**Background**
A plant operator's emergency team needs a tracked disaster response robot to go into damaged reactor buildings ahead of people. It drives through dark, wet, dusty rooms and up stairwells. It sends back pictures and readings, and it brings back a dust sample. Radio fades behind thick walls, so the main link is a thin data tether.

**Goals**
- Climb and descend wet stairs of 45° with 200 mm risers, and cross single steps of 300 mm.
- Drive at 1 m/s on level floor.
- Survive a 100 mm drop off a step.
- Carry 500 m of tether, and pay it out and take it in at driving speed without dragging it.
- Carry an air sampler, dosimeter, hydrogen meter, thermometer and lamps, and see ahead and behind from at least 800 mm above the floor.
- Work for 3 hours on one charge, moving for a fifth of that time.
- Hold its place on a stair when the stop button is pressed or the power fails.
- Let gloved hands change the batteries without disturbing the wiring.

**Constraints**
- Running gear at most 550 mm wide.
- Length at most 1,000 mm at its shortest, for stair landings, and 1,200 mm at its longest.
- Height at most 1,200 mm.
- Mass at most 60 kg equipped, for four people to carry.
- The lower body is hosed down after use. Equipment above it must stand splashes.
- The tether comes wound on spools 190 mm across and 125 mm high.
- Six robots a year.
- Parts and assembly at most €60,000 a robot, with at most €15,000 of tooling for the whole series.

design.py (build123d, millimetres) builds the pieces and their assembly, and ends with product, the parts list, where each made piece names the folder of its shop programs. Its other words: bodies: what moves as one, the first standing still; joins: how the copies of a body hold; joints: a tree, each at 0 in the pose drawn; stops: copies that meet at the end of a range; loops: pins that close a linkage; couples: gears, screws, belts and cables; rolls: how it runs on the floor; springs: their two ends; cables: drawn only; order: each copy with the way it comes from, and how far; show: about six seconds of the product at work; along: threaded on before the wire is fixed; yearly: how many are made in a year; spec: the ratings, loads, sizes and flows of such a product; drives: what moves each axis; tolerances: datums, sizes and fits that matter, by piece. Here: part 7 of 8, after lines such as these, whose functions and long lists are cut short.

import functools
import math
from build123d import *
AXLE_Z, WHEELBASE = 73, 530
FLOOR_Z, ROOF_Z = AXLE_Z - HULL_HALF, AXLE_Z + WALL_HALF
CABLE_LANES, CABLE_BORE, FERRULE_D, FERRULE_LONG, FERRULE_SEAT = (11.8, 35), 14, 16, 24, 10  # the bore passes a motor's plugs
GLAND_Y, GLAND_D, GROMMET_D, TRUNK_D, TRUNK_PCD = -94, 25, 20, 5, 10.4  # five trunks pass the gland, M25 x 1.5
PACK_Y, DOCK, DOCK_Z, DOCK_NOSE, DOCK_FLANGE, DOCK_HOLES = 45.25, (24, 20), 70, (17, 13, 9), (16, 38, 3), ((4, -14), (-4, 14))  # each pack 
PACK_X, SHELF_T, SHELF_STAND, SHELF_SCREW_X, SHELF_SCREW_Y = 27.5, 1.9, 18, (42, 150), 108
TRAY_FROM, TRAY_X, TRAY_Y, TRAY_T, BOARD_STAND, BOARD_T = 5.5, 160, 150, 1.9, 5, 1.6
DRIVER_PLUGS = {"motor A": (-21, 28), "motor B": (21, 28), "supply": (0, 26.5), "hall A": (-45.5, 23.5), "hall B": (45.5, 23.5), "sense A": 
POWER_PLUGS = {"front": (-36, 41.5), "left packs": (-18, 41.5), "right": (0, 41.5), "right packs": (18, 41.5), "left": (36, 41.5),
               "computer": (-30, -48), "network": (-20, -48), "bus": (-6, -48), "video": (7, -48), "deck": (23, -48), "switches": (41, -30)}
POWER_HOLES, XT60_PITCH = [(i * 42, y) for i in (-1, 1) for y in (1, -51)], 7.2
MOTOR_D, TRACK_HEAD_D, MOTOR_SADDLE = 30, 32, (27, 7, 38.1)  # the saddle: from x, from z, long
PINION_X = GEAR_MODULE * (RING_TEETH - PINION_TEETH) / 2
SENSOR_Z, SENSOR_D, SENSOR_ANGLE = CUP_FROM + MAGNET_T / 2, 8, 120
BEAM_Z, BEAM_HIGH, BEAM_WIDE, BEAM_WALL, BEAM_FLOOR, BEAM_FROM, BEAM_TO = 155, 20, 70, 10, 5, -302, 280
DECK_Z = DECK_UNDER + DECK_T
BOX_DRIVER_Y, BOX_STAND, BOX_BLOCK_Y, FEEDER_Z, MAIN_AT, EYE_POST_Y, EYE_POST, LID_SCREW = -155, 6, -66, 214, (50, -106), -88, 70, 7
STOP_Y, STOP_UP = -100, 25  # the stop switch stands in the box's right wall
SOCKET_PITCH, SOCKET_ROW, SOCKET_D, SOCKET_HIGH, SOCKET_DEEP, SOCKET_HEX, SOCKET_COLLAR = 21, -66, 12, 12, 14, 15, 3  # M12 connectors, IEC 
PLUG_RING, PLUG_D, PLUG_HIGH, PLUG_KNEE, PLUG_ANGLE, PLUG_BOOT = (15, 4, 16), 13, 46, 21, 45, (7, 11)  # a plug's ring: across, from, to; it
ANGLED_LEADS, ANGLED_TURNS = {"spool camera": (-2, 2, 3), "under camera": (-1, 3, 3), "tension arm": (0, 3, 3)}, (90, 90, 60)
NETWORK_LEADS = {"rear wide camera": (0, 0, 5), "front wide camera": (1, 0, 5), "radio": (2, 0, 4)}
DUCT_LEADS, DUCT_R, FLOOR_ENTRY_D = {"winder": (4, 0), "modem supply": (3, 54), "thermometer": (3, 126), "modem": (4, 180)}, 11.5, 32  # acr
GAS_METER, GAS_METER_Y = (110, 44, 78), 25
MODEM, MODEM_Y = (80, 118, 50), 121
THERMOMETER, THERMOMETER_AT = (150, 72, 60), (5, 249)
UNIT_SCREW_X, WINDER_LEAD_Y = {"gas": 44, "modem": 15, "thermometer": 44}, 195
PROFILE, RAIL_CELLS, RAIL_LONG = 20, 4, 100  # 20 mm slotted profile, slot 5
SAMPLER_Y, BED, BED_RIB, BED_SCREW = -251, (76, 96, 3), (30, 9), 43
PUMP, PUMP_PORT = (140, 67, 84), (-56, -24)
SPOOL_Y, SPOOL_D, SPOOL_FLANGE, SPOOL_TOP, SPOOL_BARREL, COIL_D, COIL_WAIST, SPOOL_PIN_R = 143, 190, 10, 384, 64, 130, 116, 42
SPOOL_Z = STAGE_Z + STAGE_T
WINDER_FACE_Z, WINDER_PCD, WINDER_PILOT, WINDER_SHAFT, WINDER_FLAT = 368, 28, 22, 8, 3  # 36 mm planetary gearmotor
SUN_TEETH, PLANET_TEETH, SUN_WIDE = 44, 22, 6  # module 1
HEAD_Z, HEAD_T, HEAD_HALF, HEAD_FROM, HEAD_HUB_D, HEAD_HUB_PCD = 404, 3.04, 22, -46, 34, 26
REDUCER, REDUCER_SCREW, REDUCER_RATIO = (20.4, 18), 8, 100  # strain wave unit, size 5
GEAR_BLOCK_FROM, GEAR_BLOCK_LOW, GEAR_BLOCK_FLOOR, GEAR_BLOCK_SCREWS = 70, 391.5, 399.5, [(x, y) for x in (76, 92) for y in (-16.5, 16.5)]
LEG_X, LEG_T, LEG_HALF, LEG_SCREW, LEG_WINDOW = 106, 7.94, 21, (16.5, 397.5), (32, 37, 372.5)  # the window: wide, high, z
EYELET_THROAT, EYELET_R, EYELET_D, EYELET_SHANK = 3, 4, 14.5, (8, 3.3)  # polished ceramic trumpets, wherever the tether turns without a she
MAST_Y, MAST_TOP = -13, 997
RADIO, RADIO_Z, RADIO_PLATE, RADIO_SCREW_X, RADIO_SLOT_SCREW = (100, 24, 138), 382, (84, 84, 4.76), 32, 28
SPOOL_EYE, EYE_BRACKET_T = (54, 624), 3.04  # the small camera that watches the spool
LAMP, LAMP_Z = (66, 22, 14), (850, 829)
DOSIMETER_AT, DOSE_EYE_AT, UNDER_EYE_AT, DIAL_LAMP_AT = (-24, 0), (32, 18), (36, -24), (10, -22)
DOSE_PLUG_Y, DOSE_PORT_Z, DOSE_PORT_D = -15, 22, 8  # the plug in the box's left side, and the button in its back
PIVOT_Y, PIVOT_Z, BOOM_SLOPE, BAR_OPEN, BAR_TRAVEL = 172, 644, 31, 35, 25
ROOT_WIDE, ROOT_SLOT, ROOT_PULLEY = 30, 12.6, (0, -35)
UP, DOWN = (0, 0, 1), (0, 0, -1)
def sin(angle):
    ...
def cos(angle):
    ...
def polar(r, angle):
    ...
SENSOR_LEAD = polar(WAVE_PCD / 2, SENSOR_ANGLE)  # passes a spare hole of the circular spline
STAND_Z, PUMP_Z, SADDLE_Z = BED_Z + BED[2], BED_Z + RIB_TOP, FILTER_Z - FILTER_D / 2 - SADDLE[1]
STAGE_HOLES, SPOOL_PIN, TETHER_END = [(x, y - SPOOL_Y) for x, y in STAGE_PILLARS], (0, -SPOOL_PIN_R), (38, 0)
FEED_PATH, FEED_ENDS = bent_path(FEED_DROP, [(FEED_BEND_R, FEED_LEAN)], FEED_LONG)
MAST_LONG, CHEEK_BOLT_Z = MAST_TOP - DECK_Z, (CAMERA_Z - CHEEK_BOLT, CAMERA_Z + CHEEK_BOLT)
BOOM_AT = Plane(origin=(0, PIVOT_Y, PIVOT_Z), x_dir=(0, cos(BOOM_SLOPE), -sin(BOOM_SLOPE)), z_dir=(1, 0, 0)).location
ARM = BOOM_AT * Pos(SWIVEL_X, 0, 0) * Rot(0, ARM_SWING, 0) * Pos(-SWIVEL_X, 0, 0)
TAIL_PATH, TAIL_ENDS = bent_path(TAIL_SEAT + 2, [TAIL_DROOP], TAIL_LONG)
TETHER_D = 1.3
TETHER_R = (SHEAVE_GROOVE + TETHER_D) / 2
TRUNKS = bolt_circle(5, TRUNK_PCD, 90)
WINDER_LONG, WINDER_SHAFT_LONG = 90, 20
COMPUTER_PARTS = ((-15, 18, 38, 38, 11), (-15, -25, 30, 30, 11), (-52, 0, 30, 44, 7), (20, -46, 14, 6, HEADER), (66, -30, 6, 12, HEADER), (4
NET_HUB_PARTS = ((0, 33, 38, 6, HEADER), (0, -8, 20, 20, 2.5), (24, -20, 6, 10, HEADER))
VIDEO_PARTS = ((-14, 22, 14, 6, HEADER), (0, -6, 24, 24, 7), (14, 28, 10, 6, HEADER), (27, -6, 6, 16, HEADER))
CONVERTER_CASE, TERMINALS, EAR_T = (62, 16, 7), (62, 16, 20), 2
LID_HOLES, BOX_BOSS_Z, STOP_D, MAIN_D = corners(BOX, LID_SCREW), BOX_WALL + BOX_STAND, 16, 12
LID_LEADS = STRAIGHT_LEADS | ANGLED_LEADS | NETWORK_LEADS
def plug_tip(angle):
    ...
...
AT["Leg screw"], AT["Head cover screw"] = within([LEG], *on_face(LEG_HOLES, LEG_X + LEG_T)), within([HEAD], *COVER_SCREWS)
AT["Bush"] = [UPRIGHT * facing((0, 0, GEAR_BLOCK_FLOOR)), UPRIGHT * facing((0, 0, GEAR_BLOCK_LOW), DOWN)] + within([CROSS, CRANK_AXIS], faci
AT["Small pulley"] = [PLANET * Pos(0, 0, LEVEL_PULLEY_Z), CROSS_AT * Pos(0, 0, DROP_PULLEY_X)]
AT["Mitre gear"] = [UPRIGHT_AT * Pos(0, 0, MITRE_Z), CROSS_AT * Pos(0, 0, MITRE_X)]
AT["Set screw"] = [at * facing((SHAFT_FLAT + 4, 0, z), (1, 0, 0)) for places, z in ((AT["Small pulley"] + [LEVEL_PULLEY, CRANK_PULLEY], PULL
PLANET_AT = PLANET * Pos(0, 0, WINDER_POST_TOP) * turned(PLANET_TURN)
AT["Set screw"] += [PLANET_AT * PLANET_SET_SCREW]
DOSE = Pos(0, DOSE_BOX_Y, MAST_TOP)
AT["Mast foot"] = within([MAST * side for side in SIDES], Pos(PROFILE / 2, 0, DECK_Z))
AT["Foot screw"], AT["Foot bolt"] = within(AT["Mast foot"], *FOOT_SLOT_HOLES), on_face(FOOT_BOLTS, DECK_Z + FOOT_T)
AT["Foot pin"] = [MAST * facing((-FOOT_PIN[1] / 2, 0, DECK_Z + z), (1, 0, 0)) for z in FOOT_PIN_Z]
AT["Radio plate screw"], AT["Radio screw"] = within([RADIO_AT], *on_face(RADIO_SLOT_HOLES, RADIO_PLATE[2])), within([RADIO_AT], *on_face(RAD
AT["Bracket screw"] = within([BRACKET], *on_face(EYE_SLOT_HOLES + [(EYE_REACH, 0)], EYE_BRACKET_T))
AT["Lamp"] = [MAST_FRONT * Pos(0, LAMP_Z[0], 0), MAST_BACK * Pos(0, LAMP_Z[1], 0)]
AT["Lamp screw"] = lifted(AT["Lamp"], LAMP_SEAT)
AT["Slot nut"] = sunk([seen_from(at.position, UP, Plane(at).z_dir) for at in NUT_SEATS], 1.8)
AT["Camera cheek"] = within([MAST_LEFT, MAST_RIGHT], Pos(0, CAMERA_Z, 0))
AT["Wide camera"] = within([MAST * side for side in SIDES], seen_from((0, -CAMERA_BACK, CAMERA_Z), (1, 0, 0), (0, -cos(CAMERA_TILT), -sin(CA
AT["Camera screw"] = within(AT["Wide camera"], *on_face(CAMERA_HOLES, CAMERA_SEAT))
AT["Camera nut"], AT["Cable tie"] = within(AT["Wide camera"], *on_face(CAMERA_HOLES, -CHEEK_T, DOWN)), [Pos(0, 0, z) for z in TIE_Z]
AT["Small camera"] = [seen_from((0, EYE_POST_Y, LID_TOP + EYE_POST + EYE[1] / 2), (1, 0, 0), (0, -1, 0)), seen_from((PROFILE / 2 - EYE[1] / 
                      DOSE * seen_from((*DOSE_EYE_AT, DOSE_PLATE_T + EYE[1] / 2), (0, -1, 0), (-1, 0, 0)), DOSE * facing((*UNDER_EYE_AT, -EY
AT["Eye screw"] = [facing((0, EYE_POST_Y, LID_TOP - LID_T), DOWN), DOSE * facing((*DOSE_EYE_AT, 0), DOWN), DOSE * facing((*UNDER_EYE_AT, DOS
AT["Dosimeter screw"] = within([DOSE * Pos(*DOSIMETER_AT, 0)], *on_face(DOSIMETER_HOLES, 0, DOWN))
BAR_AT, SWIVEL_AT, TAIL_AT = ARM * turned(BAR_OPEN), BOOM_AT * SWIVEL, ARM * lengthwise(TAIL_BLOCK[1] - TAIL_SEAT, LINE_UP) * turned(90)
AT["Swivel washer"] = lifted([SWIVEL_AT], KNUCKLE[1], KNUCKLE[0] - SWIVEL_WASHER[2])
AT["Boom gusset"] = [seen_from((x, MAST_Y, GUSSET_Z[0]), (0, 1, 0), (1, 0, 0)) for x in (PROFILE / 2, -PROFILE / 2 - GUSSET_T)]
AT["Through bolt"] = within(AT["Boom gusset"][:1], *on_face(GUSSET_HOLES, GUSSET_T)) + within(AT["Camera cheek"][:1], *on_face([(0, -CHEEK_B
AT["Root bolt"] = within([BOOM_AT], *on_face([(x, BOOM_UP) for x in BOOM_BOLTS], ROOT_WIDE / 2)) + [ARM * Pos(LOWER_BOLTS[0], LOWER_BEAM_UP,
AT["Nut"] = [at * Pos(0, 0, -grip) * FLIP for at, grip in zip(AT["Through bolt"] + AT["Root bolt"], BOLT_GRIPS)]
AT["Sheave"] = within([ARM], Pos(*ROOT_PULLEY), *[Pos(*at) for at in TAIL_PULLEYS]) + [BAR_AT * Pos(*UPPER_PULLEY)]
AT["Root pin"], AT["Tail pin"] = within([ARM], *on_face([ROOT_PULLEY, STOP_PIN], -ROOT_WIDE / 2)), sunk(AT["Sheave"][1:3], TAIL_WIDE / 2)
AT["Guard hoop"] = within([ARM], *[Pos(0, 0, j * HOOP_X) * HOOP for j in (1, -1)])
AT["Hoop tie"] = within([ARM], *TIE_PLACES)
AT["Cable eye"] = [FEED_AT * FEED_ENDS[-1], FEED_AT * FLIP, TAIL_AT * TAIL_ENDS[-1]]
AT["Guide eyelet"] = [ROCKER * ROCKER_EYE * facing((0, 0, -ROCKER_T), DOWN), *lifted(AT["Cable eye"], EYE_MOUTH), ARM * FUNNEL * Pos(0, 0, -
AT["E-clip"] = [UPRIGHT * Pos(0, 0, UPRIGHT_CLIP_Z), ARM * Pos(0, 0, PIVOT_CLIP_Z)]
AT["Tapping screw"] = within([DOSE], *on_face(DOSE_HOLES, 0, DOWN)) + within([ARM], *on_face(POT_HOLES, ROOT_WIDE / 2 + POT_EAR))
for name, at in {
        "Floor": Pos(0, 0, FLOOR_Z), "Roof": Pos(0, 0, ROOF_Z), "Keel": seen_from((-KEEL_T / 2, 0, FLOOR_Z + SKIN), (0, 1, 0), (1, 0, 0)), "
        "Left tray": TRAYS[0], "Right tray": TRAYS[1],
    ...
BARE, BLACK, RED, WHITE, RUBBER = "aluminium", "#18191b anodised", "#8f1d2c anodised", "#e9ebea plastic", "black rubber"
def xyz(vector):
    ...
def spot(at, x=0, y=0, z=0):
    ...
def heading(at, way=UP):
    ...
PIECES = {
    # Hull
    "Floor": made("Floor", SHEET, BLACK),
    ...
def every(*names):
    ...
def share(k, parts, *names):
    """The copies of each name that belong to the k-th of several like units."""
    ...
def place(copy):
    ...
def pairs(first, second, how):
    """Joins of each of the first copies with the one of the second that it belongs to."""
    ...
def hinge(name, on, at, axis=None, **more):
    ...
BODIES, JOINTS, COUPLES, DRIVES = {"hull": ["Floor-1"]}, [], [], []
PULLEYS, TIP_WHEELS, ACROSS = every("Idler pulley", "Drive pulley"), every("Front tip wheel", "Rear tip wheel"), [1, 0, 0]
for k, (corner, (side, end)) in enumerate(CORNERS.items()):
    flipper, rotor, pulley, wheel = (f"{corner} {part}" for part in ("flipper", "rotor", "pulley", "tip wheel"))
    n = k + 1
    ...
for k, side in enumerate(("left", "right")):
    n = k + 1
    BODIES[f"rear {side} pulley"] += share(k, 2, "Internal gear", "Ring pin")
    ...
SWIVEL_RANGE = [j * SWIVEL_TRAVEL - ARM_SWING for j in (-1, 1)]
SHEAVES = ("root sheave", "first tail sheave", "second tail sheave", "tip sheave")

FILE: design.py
BODIES |= {
    "head": every("Winder motor shaft", "Head hub", "Head set screw", "Head plate", "Head screw", "Block screw", "Gear block", "Cover block", "Head cover", "Head cover screw", "Feed tube", "Small reducer", "Reducer screw", "Leg plate",
                  "Leg screw", "Bush", "Level belt", "Drop belt", "Rocker screw", "Rocker spacer", "Head spindle", "Head bearing inner", "Balance weight", "Feed clip", "Clip screw") + every("Cable eye")[:2] + every("Guide eyelet")[1:3],
    "planet": ["Planet gear-1", "Reducer input-1", "Set screw-7"],
    "reducer output": ["Reducer output-1", "Small pulley-1", "Set screw-1"],
    "upright shaft": ["Upright shaft-1", "E-clip-1", "Level pulley-1", "Set screw-3", "Mitre gear-1", "Set screw-5"],
    "cross shaft": ["Cross shaft-1", "Small pulley-2", "Set screw-2", "Mitre gear-2", "Set screw-6"],
    "crank": ["Guide crank-1", "Crank pin-1", "Crank pulley-1", "Set screw-4"],
    "guide": ["Guide rocker-1", "Guide eyelet-1"],
    "swivel": every("Root block", "Lower tube", "Lower beam", "Tail block", "Tail tube", "Tail star", "Guard hoop", "Hoop tie", "Root pin", "Tail pin", "Pivot bearing outer", "Potentiometer")
              + ["Cable eye-3", "Guide eyelet-4", "Guide eyelet-5", "Through bolt-7", "Root bolt-3", "Nut-7", "Nut-10", "Tapping screw-5", "Tapping screw-6"],
    "tension arm": every("Tension lever", "Pivot shaft", "Pivot bearing inner", "Potentiometer rotor", "Upper tube", "Tip fork", "Fork pin") + ["E-clip-2"],
    **{name: [copy] for name, copy in zip(SHEAVES, every("Sheave"))}}
JOINTS += [hinge("head", "hull", HEAD * Pos(0, 0, HEAD_Z)), hinge("planet", "head", PLANET_AT), hinge("reducer output", "head", AT["Small pulley"][0]), hinge("upright shaft", "head", UPRIGHT * Pos(0, 0, GEAR_BLOCK_FLOOR)),
           hinge("cross shaft", "head", CROSS * Pos(0, 0, LEG_X)), hinge("crank", "head", CRANK_AT), hinge("guide", "head", ROCKER),
           hinge("swivel", "hull", SWIVEL_AT, range=SWIVEL_RANGE, holds_by=["Swivel washer-2", "Root block-1"]), hinge("tension arm", "swivel", ARM, range=[-BAR_TRAVEL, 0]),
           *[hinge(name, "tension arm" if name == "tip sheave" else "swivel", at) for name, at in zip(SHEAVES, AT["Sheave"])]]
# The guide makes one cycle in 150 turns of the head, 1.2 a turn. If it jams, the level belt skips on its small pulley at about 0.5 N m.
COUPLES += [{"follows": "planet", "drive": "head", "ratio": SUN_TEETH / PLANET_TEETH, "between": ["Planet gear-1", "Sun gear-1"]},
            {"follows": "reducer output", "drive": "planet", "ratio": -1 / REDUCER_RATIO, "between": ["Reducer output-1", "Reducer input-1"], "unit": True},
            {"follows": "upright shaft", "drive": "reducer output", "between": ["Level pulley-1", "Small pulley-1"], "belt": "Level belt-1"},
            {"follows": "cross shaft", "drive": "upright shaft", "ratio": -1, "between": ["Mitre gear-2", "Mitre gear-1"]},
            {"follows": "crank", "drive": "cross shaft", "between": ["Crank pulley-1", "Small pulley-2"], "belt": "Drop belt-1"}]
DRIVES.append({"joint": "head", "by": ["Winder motor-1", "Winder motor shaft-1"], "rated": 0.6, "peak": 1.8, "speed": 2400, "brake": False})  # 1.3 m/s on the empty barrel

TRAY_COPIES, WALLS = every("Left tray", "Right tray"), every("Side frame", "Bulkhead")


def on_side(k, *names):
    """The copies that stand on the left (0) or right (1) tray."""
    return [copy for copy in every(*names) if (place(copy).position.X < 0) == k and place(copy).position.Z < ROOF_Z]


SEALED = [*[[skin, wall] for skin in ("Floor-1", "Roof-1") for wall in WALLS], *[[frame, end] for frame in WALLS[:2] for end in WALLS[2:]], ["Keel-1", "Floor-1"]]
JOINS = [*[[*pair, "glue"] for pair in SEALED], *pairs(every("Hinge rivet"), every("Side cover"), "glue"), *pairs(every("Shelf standoff"), ["Floor-1"], "press"), *pairs(every("Tray pad"), TRAY_COPIES, "glue"),
         *[[copy, tray, "press"] for k, tray in enumerate(TRAY_COPIES) for copy in on_side(k, "Board standoff")],
         *[join for layer in (" cord", " facing") for join in pairs(every("Main belt", "Flipper belt"), every("Main belt" + layer, "Flipper belt" + layer), "overmould")],
         *pairs(every("Cable ferrule"), every("Axle carrier"), "glue"), *pairs(every("Carrier pin"), every("Axle carrier"), "press"), *pairs(every("Strip nut"), every("Floor", "Roof"), "press"),
         *pairs(every("Motor saddle"), every("Track motor"), "glue"), *pairs(every("Lantern cage"), every("Lantern disc")[::2], "glue"),
         *pairs(every("Flipper hub"), every("Flipper plate"), "press"), *pairs(every("Pinion bearing outer"), every("Pinion bridge"), "press"),
         *pairs(every("Ring pin"), every("Drive pulley"), "press"), *pairs(every("Cable tie"), ["Mast-1"], "tie"),
         *pairs(every("Grommet")[:8], every("Bulkhead"), "press"), ["Grommet-9", "Deck beam-1", "press"], ["Floor entry-1", "Deck box-1", "press"], ["Lid gasket-1", "Deck box-1", "glue"],
         *pairs(every("Box plug", "Box button"), ["Dosimeter box-1"], "glue"), ["Dial lamp-1", "Dosimeter plate-1", "glue"], *[[pin, other, "press"] for pin in every("Foot pin") for other in every("Mast", "Mast foot")],
         *pairs(every("Pull tab"), every("Battery pack"), "glue"), *pairs(every("Cover tab"), every("Side cover"), "glue"), ["Tail star-1", "Cable eye-3", "glue"],
         *pairs(every("Cover pad"), every("Side cover"), "glue"), *pairs(every("Cover gasket"), every("Side cover"), "glue"),
         *pairs(every("Core bearing outer"), every("Reducer housing"), "press"), *pairs(every("Core bearing inner"), every("Absorber core"), "press"),
         *pairs(every("Slim bearing outer"), every("Inner hub"), "press"), *pairs(every("Pulley seal"), every("Inner hub"), "press"),
         *pairs(every("Main bearing outer"), every("Hub barrel"), "press"), *pairs(every("Main circlip"), every("Reducer housing"), "snap"),
         *pairs(every("Shaft bearing outer"), every("Pulley hub"), "press"), *pairs(every("Shaft seal"), every("Pulley hub"), "press"),
         *pairs(every("Shaft circlip"), every("Flipper shaft"), "snap"), *pairs(every("Lantern circlip"), every("Pulley hub"), "snap"),
         *pairs(every("Angle magnet"), every("Flipper shaft"), "glue"), *pairs(every("Angle sensor"), every("Reducer housing"), "glue"), *pairs(every("Ring pin"), every("Internal gear"), "press"),
         *pairs(every("Absorber sleeve"), every("Flipper shaft"), "press"), *pairs(every("Arm bush"), every("Inner arm"), "press"),
         *pairs(every("Tip bearing outer"), TIP_WHEELS, "press"), *pairs(every("Tip bearing inner"), every("Tip axle"), "press"),
         ["Power feeder-1", "Deck box-1", "glue"], *pairs(every("Hose", "Suction hose"), ["Air pump-1"], "press"), ["Suction hose-1", "Filter holder-1", "press"], ["Hose-1", "Exhaust silencer-1", "press"], ["Spool pin-1", "Stage plate-1", "press"],
         *pairs(every("Bush")[:2], ["Gear block-1"], "press"), *pairs(every("Bush")[2:], ["Leg plate-1"], "press"), ["Crank pin-1", "Guide crank-1", "press"],
         *pairs(every("Guide eyelet"), every("Guide rocker", "Cable eye", "Root block"), "glue"), *pairs(every("Head bearing inner"), ["Head spindle-1"], "press"), *pairs(every("Head bearing outer"), ["Winder post-1"], "glue"),
         ["Feed clip-1", "Feed tube-1", "clamp"],
         ["Feed tube-1", "Head cover-1", "glue"], *pairs(every("Cable eye"), ["Feed tube-1", "Tail tube-1"], "glue"), *pairs(every("E-clip"), ["Upright shaft-1", "Pivot shaft-1"], "snap"),
         *pairs(every("Pivot bearing outer"), ["Root block-1"], "press"), *pairs(every("Root pin"), ["Root block-1"], "glue"), *pairs(every("Pivot bearing inner"), ["Pivot shaft-1"], "glue"), *pairs(every("Tail pin"), ["Tail block-1"], "glue"),
         ["Swivel nut-1", "Swivel block-1", "glue"], ["Fork pin-1", "Tip fork-1", "glue"], ["Upper tube-1", "Tension lever-1", "glue"], ["Upper tube-1", "Tip fork-1", "glue"], ["Tail tube-1", "Tail block-1", "glue"],
         *[[copy, end, "glue"] for copy in every("Lower tube", "Guard hoop") for end in ("Root block-1", "Tail block-1")], *[[tie, hoop, "glue"] for tie in every("Hoop tie") for hoop in every("Guard hoop")]]


# ---- Order of assembly
def base(*copies):
    return [{"put": list(copies)}]


def put(copies, way=UP, travel=60):
    """Steps that bring copies in along a direction in their own frames."""
    steps = {}
    for copy in copies:
        steps.setdefault(tuple(heading(place(copy), way)), []).append(copy)
    return [{"put": group, "from": list(direction), "travel": travel} for direction, group in steps.items()]


def round_corner(copies, *moves):
    """Steps that bring copies in by several moves in their own frames, counted from their places outward."""
    return [{"put": [copy], "path": [heading(place(copy), move) for move in moves]} for copy in copies]


def in_turn(*names, way=UP, travel=60, unit=(0, 1)):
    return [step for name in names for step in put(share(*unit, name), way, travel)]


def rings(name, number, way=UP, travel=60):
    return put([f"{name} inner-{number}", f"{name} outer-{number}"], way, travel)


def wound(*copies):
    return [{"put": list(copies), "in_place": "wound"}]


def corded(belt):
    """A belt is cured round its cord and onto its facing before it is fitted."""
    return base(belt.replace("-", " cord-"), belt.replace("-", " facing-")) + [{"put": [belt], "in_place": "poured"}]


def aside(name, way, travel, *steps):
    """A group that is built on the bench and then brought in; without a travel, way is its path from its place outward."""
    return [{"group": name, "steps": sum(steps, [])}, {"put": ["@" + name], **({"from": list(way), "travel": travel} if travel else {"path": way})}]


X, Y, BACK_X, BACK_Y = (1, 0, 0), (0, 1, 0), (-1, 0, 0), (0, -1, 0)


def hull_order():
    steps = base("Floor-1") + in_turn("Shelf standoff", way=DOWN) + in_turn("Strip nut", unit=(0, 2)) + in_turn("Keel", way=Y, travel=100) + in_turn("Keel cap", "Keel cap screw")
    for k in range(2):
        steps += aside(f"shelf {k + 1}", UP, 100, base(f"Battery shelf-{k + 1}"), in_turn("Tray runner", way=Y, unit=(k, 2)), in_turn("Runner screw", unit=(k, 2))) + in_turn("Shelf screw", travel=100, unit=(k, 2))
        steps += round_corner(share(k, 2, "Pack dock"), (0, 0, 8), (0, 60, 0)) + in_turn("Dock screw", unit=(k, 2))
        left_eye, right_eye = share(k, 2, "Carrier eye")
        steps += aside(f"hull end {k + 1}", UP, 150, base(f"Axle carrier-{k + 1}"), in_turn("Nose bumper", way=BACK_X, unit=(k, 2)), in_turn("Bumper screw", "Cable ferrule", "Carrier pin", unit=(k, 2)),
                       put([left_eye], BACK_X), put([right_eye], X),
                       aside(f"bulkhead {k + 1}", heading(BULKHEADS[k]), 60, base(f"Bulkhead-{k + 1}"), [step for grommet in every("Grommet")[4 * k:4 * k + 4] for step in put([grommet])], in_turn("Deck post", "Bonded seal", "Post screw", unit=(k, 2))),
                       in_turn("Carrier eye screw", "Adjusting screw", "Carrier screw", unit=(k, 2)))
    steps += in_turn("Side frame", "Corner screw") + put(every("Pulley guard")[::3]) + put(every("Pulley guard")[1:3], DOWN) + in_turn("Guard screw", "Floor screw")
    return steps + aside("roof", UP, 60, base("Roof-1"), in_turn("Strip nut", unit=(1, 2)), in_turn("Gland", "Gland nut")) + in_turn("Roof screw")


def axle_order(k):
    n, unit, out = k + 1, (k, 4), heading(AXLES[k])

    def gearmotor(case, screws, driven, number):
        return (put([case, case.replace("-", " shaft-")], DOWN, 240) + put(screws) + round_corner([f"Key-{number}"], (0, 0, 4), (40, 0, 0)) + put([driven]))

    tube, pulley = base(f"Axle tube-{n}"), base(PULLEYS[k])
    if k >= 2:
        tube += gearmotor(f"Track motor-{k - 1}", share(k - 2, 2, "Track motor screw"), f"Track pinion-{k - 1}", k + 3)
        tube += aside(f"bridge {k - 1}", out, 40, base(f"Pinion bridge-{k - 1}"), rings("Pinion bearing", k - 1, DOWN)) + in_turn("Bridge screw", travel=200, unit=(k - 2, 2))
        tube += in_turn("Motor saddle", way=DOWN, travel=140, unit=(k - 2, 2))
        pulley += in_turn("Internal gear", way=DOWN, travel=100, unit=(k - 2, 2)) + in_turn("Ring pin", unit=(k - 2, 2))
    tube += gearmotor(f"Flipper motor-{n}", share(k, 4, "Flipper motor screw"), f"Wave generator-{n}", n) + in_turn("End washer", "End screw", unit=unit)
    inner_hub = aside(f"inner hub {n}", heading(AXLES[k], DOWN), 60, base(f"Inner hub-{n}"), rings("Slim bearing", n, DOWN), in_turn("Pulley seal", way=DOWN, unit=unit), in_turn("Drum O-ring", unit=unit))
    barrel = aside(f"hub barrel {n}", out, 60, base(f"Hub barrel-{n}"), rings("Main bearing", n), in_turn("Barrel O-ring", way=DOWN, unit=unit))
    reducer = aside(f"reducer {n}", out, 100, base(f"Reducer housing-{n}"), rings("Core bearing", n), in_turn("Absorber core", "Angle sensor", unit=unit), in_turn("Flexspline", "Output ring", way=DOWN, unit=unit), in_turn("Output screw", unit=unit),
                    in_turn("Circular spline", way=DOWN, unit=unit), in_turn("Spline screw", unit=unit))
    return (aside(f"axle unit {n}", out, 300, tube, reducer, in_turn("Housing screw", travel=200, unit=unit), in_turn("Tube O-ring", way=DOWN, travel=70, unit=unit)) + in_turn("Tube screw", travel=200, unit=unit)
            + aside(f"pulley {n}", out, 200, pulley, inner_hub, in_turn("Drum screw", unit=unit)) + barrel + in_turn("Main circlip", unit=unit)
            + aside(f"flipper shaft {n}", out, 60, base(f"Flipper shaft-{n}"), in_turn("Angle magnet", "Absorber sleeve", way=DOWN, unit=unit)))


def flipper_order(k):
    n, unit, out = k + 1, (k, 4), heading(AXLES[k])
    inner, outer = share(k, 4, "Lantern disc")
    weight = in_turn("Tip weight", way=DOWN, unit=(k, 2)) + in_turn("Weight screw", unit=(k, 2)) if k < 2 else []
    return (aside(f"hub {n}", out, 80, base(f"Pulley hub-{n}"), in_turn("Hub O-ring", way=DOWN, unit=unit), rings("Shaft bearing", 2 * n - 1, DOWN), rings("Shaft bearing", 2 * n)) + in_turn("Barrel screw", "Hub screw", "Shaft circlip", unit=unit)
            + in_turn("Shaft seal", way=DOWN, unit=unit)
            + aside(f"inner arm {n}", out, 80, base(f"Inner arm-{n}"), in_turn("Arm bush", "Flipper spacer", "Arm screw", "Tip axle", unit=unit), put([f"Axle screw-{2 * n - 1}"]))
            + aside(f"lantern {n}", out, 60, base(inner), in_turn("Lantern cage", unit=unit))  # the endless belt is laid round the loose tip wheel, and both slide on before the outer disc
            + aside(f"tip wheel {n}", out, 60, base(TIP_WHEELS[k]), rings("Tip bearing", 2 * n - 1, DOWN), rings("Tip bearing", 2 * n), weight, [{"group": f"flipper belt {n}", "steps": corded(f"Flipper belt-{n}")}], wound(f"@flipper belt {n}"))
            + put([outer]) + in_turn("Lantern circlip", "Tip sleeve", unit=unit)
            + aside(f"flipper plate {n}", out, 60, base(f"Flipper plate-{n}"), in_turn("Flipper hub", "Belt guide", way=DOWN, unit=unit), in_turn("Guide screw", unit=unit))
            + in_turn("Plate screw", "Shaft cap", "Cap screw", unit=unit) + put([f"Axle screw-{2 * n}"]) + [step for lip in share(k, 4, "Guide lip") for step in put([lip], Y)] + round_corner(share(k, 4, "Lip screw"), (0, 0, 14), (0, 30, 0)))


def cover_order(k):
    unit, out = (k, 2), heading(FRAMES[k])
    tray = aside(f"tray {k + 1}", out, 200, base(TRAY_COPIES[k]), put(on_side(k, "Board standoff"), DOWN), in_turn("Tray pad", way=DOWN, unit=unit),
                 put(on_side(k, "Driver board", "Power board", "Computer", "Network hub", "Video server", "CAN converter")), put(on_side(k, "Board screw", "Ear screw")))
    return (tray + in_turn("Tray screw", unit=unit) + [step for n in (2 * k + 1, 2 * k + 2) for step in aside(f"pack {n}", out, 220, base(f"Battery pack-{n}"), put([f"Pull tab-{n}"]))]
            + aside(f"side cover {k + 1}", out, 80, base(f"Side cover-{k + 1}"), in_turn("Cover gasket", "Cover pad", way=DOWN, unit=unit), in_turn("Cover hinge", "Hinge rivet", "Cover tab", unit=unit)) + in_turn("Hinge screw", "Cover screw", "Cover top screw", unit=unit))

def deck_order():
    return (in_turn("Deck beam", "Beam screw") + put(["Grommet-9"])
            + aside("deck", UP, 60, base("Deck plate-1"), in_turn("Side bar", way=X), in_turn("Bar screw", "Gas meter", "Modem", "Thermometer", "Unit screw"), put(every("Pillar")[:4], travel=100)) + in_turn("Deck screw", travel=100)
            + in_turn("Deck box", "Box screw", "Floor entry", travel=100) + in_turn("Stop switch", "Stop switch nut", travel=30) + put(["Driver board-4", "Terminal block-1"], travel=100) + put(every("Box board screw") + every("Ear screw")[2:], travel=100) + in_turn("Power feeder", "Lid gasket")
            + aside("lid", UP, 60, base("Deck box lid-1"), in_turn("Main switch", "Main switch nut", "Lead socket", "Network socket", "Socket nut", "Straight plug", "Angled plug", "Network plug"),
                    aside("front camera", UP, 80, base("Small camera-1"), put(["Pillar-5"])), put(["Eye screw-1"])) + in_turn("Lid screw") + in_turn("Sampler rail", way=Y)
            + aside("sampler", UP, 200, base("Sampler bed-1"), put(["Sampler stand-2"]), in_turn("Air pump", way=BACK_X, travel=160), in_turn("Pump screw", "Suction hose"), put(["Sampler stand-1"], travel=100),
                    aside("filter", UP, 80, base("Filter holder-1"), in_turn("Filter saddle", way=DOWN), in_turn("Filter screw")), in_turn("Stand screw", travel=80)) + in_turn("Bed screw", travel=200) + in_turn("Hose", "Exhaust silencer"))


def winder_order():
    stage, set_screws, bushes = every("Stage screw"), every("Set screw"), every("Bush")
    leg = aside("leg", heading(LEG), 60, base("Leg plate-1"), put(bushes[2:]), in_turn("Cross shaft"), put(["Mitre gear-2"], DOWN), put([set_screws[5]]), put(["Small pulley-2"]), put([set_screws[1]]),
                aside("crank", heading(LEG, DOWN), 60, base("Guide crank-1"), in_turn("Crank pin", way=DOWN)), in_turn("Crank pulley"), put([set_screws[3]]), wound("Drop belt-1"), in_turn("Rocker spacer"),
                aside("rocker", heading(LEG, DOWN), 60, base("Guide rocker-1"), put(["Guide eyelet-1"])), in_turn("Rocker screw"))
    head = aside("head", [[0, 0, 23], heading(HEAD, (45, 0, 0)), [0, 0, 160]], None, base("Head plate-1"), in_turn("Head hub", way=DOWN), aside("gear block", DOWN, 60, base("Gear block-1"), put(bushes[:2]), in_turn("Upright shaft", way=DOWN, travel=80), put(["E-clip-1"], BACK_X)),
                 in_turn("Head screw"), put(every("Small reducer", "Reducer input", "Reducer output")), in_turn("Reducer screw"), in_turn("Planet gear", way=DOWN), put([set_screws[6]]),
                 leg, in_turn("Leg screw"), put(["Mitre gear-1"]), put([set_screws[4]]), put(["Small pulley-1", "Level pulley-1"]), put([set_screws[0], set_screws[2]]), in_turn("Cover block"), wound("Level belt-1"),
                 in_turn("Balance weight", "Block screw"))
    spindle = aside("head spindle", UP, 60, base("Head spindle-1"), rings("Head bearing", 1, DOWN), rings("Head bearing", 2))
    return (aside("winder post", UP, 100, base("Winder post-1"), put(every("Winder motor", "Winder motor shaft"), DOWN, 180), spindle, in_turn("Sun gear", "Sun screw"), in_turn("Stage plate", travel=200), put(stage[:4], travel=200), in_turn("Spool pin"))
            + put(stage[4:], travel=200) + put(every("Spool", "Tether coil"), travel=200) + in_turn("Spool collar", "Collar screw", travel=100) + head
            + aside("head cover", UP, 160, base("Head cover-1"), in_turn("Feed tube"), put(["Feed clip-1"], travel=130), in_turn("Clip screw"), put(every("Cable eye")[:2], travel=20), put(every("Guide eyelet")[1:3], travel=20))
            + in_turn("Head cover screw") + in_turn("Head set screw", travel=120))


def mast_order():
    bolts, nuts, sheaves, tapping = every("Through bolt", "Root bolt"), every("Nut"), every("Sheave"), every("Tapping screw")
    lever = aside("tension lever", heading(ARM, Y), 80, base("Tension lever-1"), in_turn("Upper tube"), aside("tip fork", heading(BAR_AT, X), 40, base("Tip fork-1"), put([sheaves[3]], BACK_Y), in_turn("Fork pin")))
    tail = aside("tail block", heading(ARM, X), 100, base("Tail block-1"), put(sheaves[1:3], Y), in_turn("Tail pin", "Tail tube"), put(["Cable eye-3"]), in_turn("Tail star"), put(["Guide eyelet-4"]))
    swivel = (put(["Swivel washer-1"]) + aside("swivel block", heading(SWIVEL_AT), 60, base("Swivel block-1"), in_turn("Swivel nut"))
              + put(["Swivel washer-2"], DOWN) + in_turn("Wave washer", way=DOWN) + in_turn("Swivel screw", travel=90))
    arm = aside("tension arm", heading(BOOM_AT, X), 100, base("Root block-1"), put(["Guide eyelet-5"]), put([sheaves[0]], BACK_X, 80), rings("Pivot bearing", 1), rings("Pivot bearing", 2), in_turn("Lower tube", "Lower beam"), tail, lever,
                in_turn("Pivot shaft", way=DOWN), in_turn("Root pin"), put(every("Potentiometer", "Potentiometer rotor")), put(tapping[4:]), put(["E-clip-2"], BACK_X), put([bolts[6], bolts[9]]), put([nuts[6], nuts[9]]),
                swivel, in_turn("Tension spring", way=X), in_turn("Guard hoop"), in_turn("Hoop tie", way=BACK_Y))
    camera_nuts = [{"put": [nut], "path": [heading(place(nut), (0, 0, 8)), [math.copysign(60, place(nut).position.X), 0, 0]]} for nut in every("Camera nut")]
    top = aside("dosimeter", UP, 60, base("Dosimeter plate-1"), in_turn("Dial lamp", "Dosimeter", "Dosimeter screw"), put(["Small camera-3"], Y), put(["Small camera-4"]), put(every("Eye screw")[1:]))
    return aside("mast", UP, 100, base("Mast-1"), in_turn("Slot nut", way=X, travel=MAST_LONG + 20), in_turn("Mast foot", way=X), in_turn("Foot screw", "Foot pin", "Radio plate", "Radio plate screw", "Radio", "Radio screw", "Camera bracket"),
                 put(["Small camera-2"], Y), in_turn("Bracket screw", "Lamp", "Lamp screw", "Camera cheek", "Boom"), put(["Boom gusset-1"]), put(["Boom gusset-2"], DOWN), put(bolts[:6]), put(nuts[:6]),
                 top, in_turn("Mast screw", "Dosimeter box", "Box plug", "Box button"), put(tapping[:4]), in_turn("Wide camera", "Camera screw"), camera_nuts, [{"put": every("Cable tie"), "in_place": "tied"}], arm, put(bolts[7:9]),
                 put(nuts[7:9])) + [{"put": share(k, 2, "Foot bolt"), "path": [[0, 0, 90], [side * 200, 0, 0]]} for k, side in enumerate((1, -1))]


ORDER = (hull_order() + sum((axle_order(k) for k in range(4)), []) + in_turn("Slide strip", way=DOWN) + in_turn("Strip screw", "Slide screw")
         + [step for belt in every("Main belt") for step in aside(belt.lower(), heading(place(belt)), 260, corded(belt))]
         + sum((flipper_order(k) for k in range(4)), []) + deck_order() + winder_order() + mast_order() + cover_order(0) + cover_order(1))


# The leads to the trays have 200 of slack, and are plugged with the tray drawn out; these loops and the plugs are left out
# The packs have no leads: they slide off their docks to be charged, and the docks' leads stay in the hull.
BEND = 3.5  # radius of a bend, in diameters


def cable(d, *corners, finish="black rubber", swung=0):
    """A cable along straight runs on the hull, its corners rounded; swung: so many of its last points move with the swivel."""
    points = [Vector(p) for p in corners]
    ways = [(b - a).normalized() for a, b in zip(points, points[1:])]
    through = [(points[0], ways[0])]
    for p, a, b in zip(points[1:], ways, ways[1:]):
        reach = max(BEND * d * math.tan(math.radians(a.get_angle(b)) / 2), 3)
        through += [(p - a * reach, a), (p + b * reach, b)]
    through.append((points[-1], ways[-1]))
    return {"d": d, "finish": finish, "through": [["hull" if k < len(through) - swung else "swivel", xyz(p), xyz(way)] for k, (p, way) in enumerate(through)]}


RUN_Z, MOTOR_RUN_Z, PLUG_Z, LOW_LEAD_Z, TRAY_END = 112.5, 108, BOARD_TOP + 4.5, 42, TRAY_Y + 14
SUPPLY_D, TRACK_LEAD_D, FLIPPER_LEAD_D, LEAD_D, DATA_D = 4, 7, 6, 3, 2.5  # one core of 4 mm2; 3 x 2.5 mm2; 3 x 1.5 mm2
POLES = {-1: "red rubber", 1: RUBBER}


def hop(d, start, end, z=RUN_Z, via=()):
    """Up from one plug, across, and down into another; via: the corners that take it round tall parts."""
    return cable(d, start, *[(x, y, z) for x, y, *_ in (start, *via, end)], end)


def driver_plug(k, name, high=0, beside=0):
    return spot(DRIVERS[k] * Pos(beside, 0), *DRIVER_PLUGS[name], BOARD_T + high)


def power_plug(name, high=0, beside=0):
    return spot(AT["Power board"][0] * Pos(beside, 0), *POWER_PLUGS[name], BOARD_T + high)


def socket(module, part, beside=0):
    return spot(AT[module][0], part[0] + beside, part[1], BOARD_T + part[4])


def terminal(x):
    return spot(TERMINAL_BLOCK, x, 0, TERMINALS[2])


def axle_cable(k, d, start, lane, z, *rest):
    """From inside an axle unit, through a ferrule, and up behind the bulkhead to the height z."""
    end = list(CORNERS.values())[k][1]
    x, y, high = spot(AXLES[k], lane[0], end * (WHEELBASE / 2 - TRAY_END), lane[1])
    return cable(d, *[spot(AXLES[k], *p) for p in start], (x, y, high), (x, y - end * max(2 * BEND * d + 2 - abs(z - high), 0), z), *rest)


def motor_cables(k, d, motor_x, motor_d, lane, board, channel):
    """The phases, the Hall sensors with the brake, and where the lead of the encoder or angle sensor lies beside them."""
    end, way = list(CORNERS.values())[k][1], -math.copysign(1, lane)

    def start(x, z):
        return [(x, end * math.sqrt(max(motor_d ** 2 / 4 - (x - motor_x) ** 2, 0)), z)]

    phases, halls, sense = (lane + way * 2.7, 1.5), (lane - way * 3.6, 2.6), (lane - way * 3.6, -2)
    plug, hall_plug = driver_plug(board, "motor " + channel, 4), driver_plug(board, "hall " + channel)
    return [axle_cable(k, d, start(*phases), phases, MOTOR_RUN_Z, (0, plug[1], MOTOR_RUN_Z), plug),
            axle_cable(k, LEAD_D, start(*halls), halls, RUN_Z, (*hall_plug[:2], RUN_Z), hall_plug)], start(*sense), sense


CABLES = []
for k, (side, end) in enumerate(CORNERS.values()):
    board = 0 if end < 0 else k - 1
    inner, outer = "AB"[::side * end] if end > 0 else ("AB"[side < 0], None)
    drives = [(FLIPPER_LEAD_D, 0, MOTOR_D, -CABLE_LANES[0], outer or inner)] + [(TRACK_LEAD_D, PINION_X, MOTOR_D, CABLE_LANES[1], inner)] * (end > 0)
    for d, motor_x, motor_d, lane, channel in drives:
        leads, start, lane = motor_cables(k, d, motor_x, motor_d, lane, board, channel)
        if not motor_x:
            start = [(*SENSOR_LEAD, SENSOR_Z - SENSOR_D / 2), (*SENSOR_LEAD, lane[1]), *[(-21, 0, lane[1])] * (end < 0), (lane[0], end * 42, lane[1])]
        plug = driver_plug(board, "sense " + channel)
        CABLES += leads + [axle_cable(k, DATA_D, start, lane, RUN_Z, (*plug[:2], RUN_Z), plug)]

for pole, finish in POLES.items():
    beside = pole * XT60_PITCH / 2
    for i, name in ((1, "left packs"), (-1, "right packs")):  # round the tray's front end
        plug, x, z = power_plug(name, 4.5, -beside), i * (PACK_X - 14.5), DOCK_Z if pole < 0 else LOW_LEAD_Z
        dock = [(x, -PACK_Y - DOCK[0] / 2, z)] if pole < 0 else [(x, PACK_Y, DOCK_Z - DOCK[1] / 2), (x, PACK_Y, z)]
        CABLES.append(cable(SUPPLY_D, *dock, (x, -TRAY_END - 4 - 2 * pole, z), (x + 2.2 * i * (pole + 1), -TRAY_END - 4 - 2 * pole, PLUG_Z), (x + 2.2 * i * (pole + 1), plug[1], PLUG_Z), plug, finish=finish))
    for k, name in enumerate(("front", "left", "right")):
        plug, inlet, x = power_plug(name, 4.5, beside), driver_plug(k, "supply", 4.5, -beside), (25 if k < 2 else -25) + 2.2 * pole
        CABLES.append(cable(SUPPLY_D, plug, (x, plug[1], PLUG_Z), (x, inlet[1], PLUG_Z), inlet, finish=finish))
CABLES += [cable(SUPPLY_D, *[(i * (PACK_X - 14.5), j * (PACK_Y - DOCK[0] / 2), DOCK_Z) for j in (-1, 1)]) for i in (1, -1)]  # each side's two docks in series
CABLES += [hop(DATA_D, power_plug("computer"), socket("Computer", COMPUTER_PARTS[6])), hop(DATA_D, power_plug("network"), socket("Network hub", NET_HUB_PARTS[2]), via=[(126, -50), (10, -70)]),
           hop(DATA_D, power_plug("video"), socket("Video server", VIDEO_PARTS[2])), hop(DATA_D, socket("Computer", COMPUTER_PARTS[3]), socket("Network hub", NET_HUB_PARTS[0])),
           hop(DATA_D, socket("Video server", VIDEO_PARTS[0]), socket("Network hub", NET_HUB_PARTS[0], -13)), hop(DATA_D, socket("Computer", COMPUTER_PARTS[5]), spot(CONVERTER, -10, 0, CONVERTER_CASE[2])),
           hop(DATA_D, spot(CONVERTER, 20, 0, CONVERTER_CASE[2]), driver_plug(2, "bus in")), hop(DATA_D, driver_plug(2, "bus out"), driver_plug(1, "bus out")),
           hop(DATA_D, driver_plug(1, "bus in"), driver_plug(0, "bus in"), via=[(TRAY_X - 1, 57), (TRAY_X - 1, -120)]), hop(DATA_D, driver_plug(0, "bus out"), power_plug("bus"))]

PORT_Z, BOX_RUN, UNDER_LID, LOOP_Z = 228, 225, 222, (303.5, 306.5, 310)  # the network switch's ports, two levels of leads in the deck box, and three over it
BLOCK_MID, BLOCK_FACE, DUCT_Z = DECK_Z + BOX_BOSS_Z + TERMINALS[2] - 4, BOX_BLOCK_Y - TERMINALS[1] / 2, BEAM_Z + BEAM_FLOOR + 5
MODEM_TOP, MODEM_BACK, FEEDER_FACE, BOX_PLUG_Z = DECK_Z + MODEM[2], MODEM_Y + MODEM[1] / 2, spot(AT["Power feeder"][0], y=FEEDER[1] / 2)[1], driver_plug(3, "supply", 4.5)[2]


def trunk(k, *route):
    """From a plug on a tray up through gland, beam and deck; the first ends on the deck's network switch, the others on the terminal block."""
    x, y = TRUNKS[k][0], GLAND_Y + TRUNKS[k][1]
    top = [(x, y, BLOCK_MID), (3 * x, BLOCK_FACE, BLOCK_MID)] if k else [(x, y, PORT_Z), (x - DUCT_R / 2, FEEDER_FACE, PORT_Z)]
    return cable(TRUNK_D, *route, (x, y, PLUG_Z + 2), *top)


def duct_cable(name, start, *rest):
    """Down through the deck behind the modem, forward in the beam, and up into the deck box."""
    d, (x, y) = DUCT_LEADS[name][0], polar(DUCT_R, DUCT_LEADS[name][1])
    return cable(d, *start, (x, WINDER_LEAD_Y, start[-1][2]), (x, WINDER_LEAD_Y, DUCT_Z), (x, GLAND_Y + y, DUCT_Z), (x, GLAND_Y + y, rest[0][2]), *rest)


PLUG_TIPS = dict(zip(LID_LEADS, within(AT["Straight plug"], plug_tip(0)) + within(AT["Angled plug"], plug_tip(PLUG_ANGLE)) + within(AT["Network plug"], plug_tip(0))))
GREY_LEAD = "#c9cbcc plastic"


def lid_lead(name, z, level, *rest, **more):
    """From the contacts of its socket on the lid through its plug, up to the height z, along the level corners, and on."""
    tip, start = PLUG_TIPS[name], [spot(SOCKET_AT[name], z=high) for high in [SOCKET_COLLAR] + [PLUG_KNEE] * (name in ANGLED_LEADS)]
    return cable(LID_LEADS[name][2], *start, spot(tip, z=(z - tip.position.Z) / heading(tip)[2]), *[(x, y, z) for x, y in level], *rest, **more)


def socket_tail(name):
    return spot(SOCKET_AT[name], z=-SOCKET_DEEP)


def from_driver(name, beside):
    plug = driver_plug(3, "motor A", 4, beside)
    return cable(DATA_D, plug, (plug[0], GLAND_Y - 6, plug[2]), (*socket_tail(name)[:2], UNDER_LID), socket_tail(name))


WINDER_PLUG, GAS_PLUG, BUS_PLUG, HALL_PLUG = driver_plug(3, "motor B", 4), driver_plug(3, "sense A"), driver_plug(3, "bus in"), driver_plug(3, "hall B")
WINDER_FORK = (WINDER_PLUG[0], GLAND_Y - 19, BOX_PLUG_Z + 4)

CABLES += [trunk(0, socket("Network hub", NET_HUB_PARTS[0], 13), (-60, GLAND_Y + 10, RUN_Z - 2)), trunk(1, socket("Computer", COMPUTER_PARTS[4])), trunk(2, socket("Video server", VIDEO_PARTS[3])),
           trunk(3, power_plug("deck", 8), (150, -47, RUN_Z - 1), (50, -47, RUN_Z - 1)), trunk(4, power_plug("switches", 8), (122, -47, RUN_Z - 1), (40, -53, RUN_Z - 1)),
           duct_cable("winder", [(0, SPOOL_Y, WINDER_FACE_Z - WINDER_LONG), (0, SPOOL_Y, MODEM_TOP + 6)], WINDER_FORK, WINDER_PLUG),
           cable(DATA_D, WINDER_FORK, (*HALL_PLUG[:2], WINDER_FORK[2] + 2), HALL_PLUG),
           duct_cable("modem supply", [(7, MODEM_BACK, DECK_Z + 22)], (21, BOX_BLOCK_Y, BOX_RUN), terminal(21)),
           duct_cable("modem", [(-DUCT_R, MODEM_BACK, DECK_Z + 22)], (-DUCT_R, FEEDER_FACE, PORT_Z)),
           duct_cable("thermometer", [(-7, THERMOMETER_AT[1] - THERMOMETER[1] / 2, DECK_Z + 22)], (-24, BOX_BLOCK_Y, BOX_RUN), terminal(-24)),
           cable(LEAD_D, (-19, BLOCK_FACE, BOX_PLUG_Z), (-19, GLAND_Y - 6, BOX_PLUG_Z), (0, GLAND_Y - 20, BOX_PLUG_Z), driver_plug(3, "supply", 4.5)),
           cable(DATA_D, (BUS_PLUG[0], BLOCK_FACE, BLOCK_MID), (*BUS_PLUG[:2], BLOCK_MID), BUS_PLUG), hop(DATA_D, terminal(8), driver_plug(3, "sense B"), BOX_RUN - 2),
           cable(LEAD_D, terminal(11), (11, BOX_BLOCK_Y, PORT_Z + 6), (11, FEEDER_FACE, PORT_Z + 6)),
           cable(DATA_D, spot(STOP_AT, z=-STOP_DEEP), (-26, STOP_Y, BLOCK_MID), (-26, BLOCK_FACE, BLOCK_MID)),
           cable(DATA_D, (*MAIN_AT, LID_TOP - MAIN_DEEP), (*MAIN_AT, BLOCK_MID), (26, BLOCK_FACE, BLOCK_MID)),
           hop(DATA_D, socket_tail("gas meter"), GAS_PLUG, UNDER_LID), from_driver("pump", -3.5), from_driver("lamps", 0),
           *[hop(DATA_D, socket_tail(name), terminal(x), UNDER_LID + 1) for name, x in (("spool camera", -20), ("under camera", -12), ("front camera", 3), ("tension arm", 14), ("dosimeter", 28))],
           *[cable(LEAD_D, socket_tail(name), (*socket_tail(name)[:2], UNDER_LID), (x, FEEDER_FACE, UNDER_LID)) for name, x in zip(NETWORK_LEADS, (24, 33, 42))],
           cable(TETHER_D, spot(WINDER, *TETHER_END, SPOOL_Z + SPOOL_FLANGE), spot(WINDER, *TETHER_END, MODEM_TOP), finish="#c08f80 plastic")]
FRONT_Y, CAMERA_RIM, EYE_Z = MAST_Y - PROFILE / 2 - 3, [[spot(at, -20, -y, 9) for y in (drop, 47)] for at, drop in zip(AT["Wide camera"], (62, 78))], LID_TOP + EYE_POST + EYE[1] / 2
PUMP_LEAD_Z, BOX_PLUG, DOSE_EYE_SIDE, POT_LEAD = PUMP_Z + PUMP_PLUG[2], AT["Box plug"][0], DOSE_EYE_AT[1] - EYE[0] / 2, ROOT_WIDE / 2 + 5
LOW, MID, HIGH = LOOP_Z
CABLES += [lid_lead("pump", LOW, [(-88, SOCKET_ROW)], (-88, SOCKET_ROW, PORT_Z), (-100, SAMPLER_Y, PORT_Z), (-100, SAMPLER_Y, PUMP_LEAD_Z), (-PUMP[0] / 2 - PUMP_PLUG[1], SAMPLER_Y, PUMP_LEAD_Z)),
           lid_lead("gas meter", LOW, [(-30, -31)], (-30, -31, PORT_Z), (-30, GAS_METER_Y - GAS_METER[1] / 2, PORT_Z)),
           lid_lead("front camera", LOW - 2, [], (7, -64, HIGH), (7, -64, EYE_Z), (7, EYE_POST_Y + EYE[2] / 2, EYE_Z)),
           lid_lead("spool camera", MID, [(-12.6, -7)], (-12.6, -7, 662), (-2, SPOOL_EYE[0] + 7, 662), (-2, SPOOL_EYE[0] + 7, SPOOL_EYE[1] + EYE[2] / 2), finish=GREY_LEAD),
           lid_lead("lamps", HIGH, [(-12, -13)], (-12, -13, 470), (-14, FRONT_Y, 510), (-8, FRONT_Y, 550), (-8, FRONT_Y, 780), (-20, FRONT_Y - 4, 815), (-20, FRONT_Y - 4, LAMP_Z[0] - LAMP[1] / 2), finish=GREY_LEAD),
           cable(LEAD_D, *[(x, MAST_Y + j * (PROFILE + LAMP[2]) / 2, z) for x, j, z in ((-LAMP[0] / 2, -1, LAMP_Z[0]), (-46, -1, LAMP_Z[0]), (-46, 1, LAMP_Z[1]), (-LAMP[0] / 2, 1, LAMP_Z[1]))]),
           lid_lead("under camera", MID, [(-12, -19)], (-12, -19, 460), (-13, FRONT_Y - 3, 490), (-4, FRONT_Y, 530), (-4, FRONT_Y, 720), (22, FRONT_Y - 6, 770), (24, -14, 820), (24, -14, 900), (42, -24, 940), spot(DOSE, 46, -18, -EYE[2]),
                    finish=GREY_LEAD),
           lid_lead("dosimeter", MID, [(12, -19)], (12, -19, 460), (13, FRONT_Y - 3, 490), (8, FRONT_Y, 530), (8, FRONT_Y, 720), (26, FRONT_Y - 4, 770), spot(BOX_PLUG, 150, 0, PLUG_OUT), spot(BOX_PLUG, PLUG_DROP, 0, PLUG_OUT)),
           cable(DATA_D, spot(BOX_PLUG, z=-PLUG_IN), spot(DOSE, DOSE_EYE_AT[0], DOSE_PLUG_Y, DOSE_PORT_Z), spot(DOSE, DOSE_EYE_AT[0], DOSE_EYE_SIDE, DOSE_PORT_Z)),
           cable(DATA_D, *[spot(DOSE, x, y, 10) for x, y in ((26, DOSE_EYE_SIDE), (26, DIAL_LAMP_AT[1]), (DIAL_LAMP_AT[0] + DIAL_LAMP[0] / 2, DIAL_LAMP_AT[1]))]),
           lid_lead("tension arm", LOW, [(14, -6)], (14, -6, 734), (24, 84, 704), *[spot(ARM, x, y, POT_LEAD) for x, y in ((-48, -50), (26, -48), polar(POT_D / 2, BOOM_SLOPE - 90))], swung=3),
           lid_lead("rear wide camera", HIGH, [(-17, -12)], (-17, -12, 700), (-19, FRONT_Y - 4, 728), (22, FRONT_Y - 4, 758), (38, -4, 800), (40, 18, 836), *CAMERA_RIM[1]),
           lid_lead("radio", LOW - 2, [], (38, -44, RADIO_Z - RADIO[2] / 2)),
           lid_lead("front wide camera", HIGH, [(-22, -16)], (-22, -16, 700), (-22, FRONT_Y - 6, 745), (-30, FRONT_Y - 16, 815), (-28, FRONT_Y - 16, 862), *CAMERA_RIM[0])]


def tether():
    """From the coil through the guide and the feed tube, up the funnel, over the four sheaves and out of the tail tube."""
    def point(body, at, z=0, way=UP):
        return [body, spot(at, z=z), heading(at, way)]

    def on_sheave(k, body, turn, *angles):
        at = ARM * Pos((ARM.inverse() * AT["Sheave"][k]).position)
        return [[body, spot(at, *polar(TETHER_R, a)), heading(at, (*polar(1, a + 90 * turn), 0))] for a in angles]

    def over_eyelet(k, body, other):
        """From an eyelet's throat over its flange, until it heads for the other eyelet."""
        at, r = AT["Guide eyelet"][k], EYELET_R + TETHER_D / 2 + 0.1
        aim = (at.inverse() * AT["Guide eyelet"][other]).position
        side, out = at * turned(math.degrees(math.atan2(aim.Y, aim.X))), math.hypot(aim.X, aim.Y) - EYELET_RING
        wrap = math.degrees(math.atan2(out, aim.Z) + math.asin(r / math.hypot(out, aim.Z)))
        return [[body, spot(side, EYELET_RING - r * cos(a), 0, r * sin(a)), heading(side, (sin(a), 0, cos(a)))] for a in (0, wrap / 2, wrap)]

    def inward(points):
        return [[body, at, xyz(-Vector(way))] for body, at, way in points[::-1]]

    eye = AT["Guide eyelet"][0]
    out = (eye.position - Vector(0, SPOOL_Y, eye.position.Z)).normalized()
    coil = Vector(0, SPOOL_Y, eye.position.Z) + out * (COIL_WAIST / 2 + 1)
    through = [["head", xyz(coil), xyz(out)], *over_eyelet(0, "guide", 2), *inward(over_eyelet(2, "head", 0)), *[point("head", FEED_AT * at) for at in FEED_ENDS[:2]], *over_eyelet(1, "head", 4),
               *inward(over_eyelet(4, "swivel", 1)), *on_sheave(0, "swivel", -1, 180 + BOOM_SLOPE, 150, 90),
               *on_sheave(1, "swivel", 1, -90, -30, 30), *on_sheave(3, "tension arm", -1, 205, 120, 30), *on_sheave(2, "swivel", 1, 205, 270),
               *[point("swivel", TAIL_AT * at) for at in TAIL_ENDS[:2]], point("swivel", AT["Cable eye"][2], 8), point("swivel", AT["Cable eye"][2], 16)]
    return {"d": TETHER_D, "finish": "#c08f80 plastic", "through": through}


product = {
    "name": "Quince 2 tracked disaster response robot", "yearly": 6, "pieces": PIECES, "bodies": BODIES, "joins": JOINS, "joints": JOINTS, "couples": COUPLES, "drives": DRIVES,
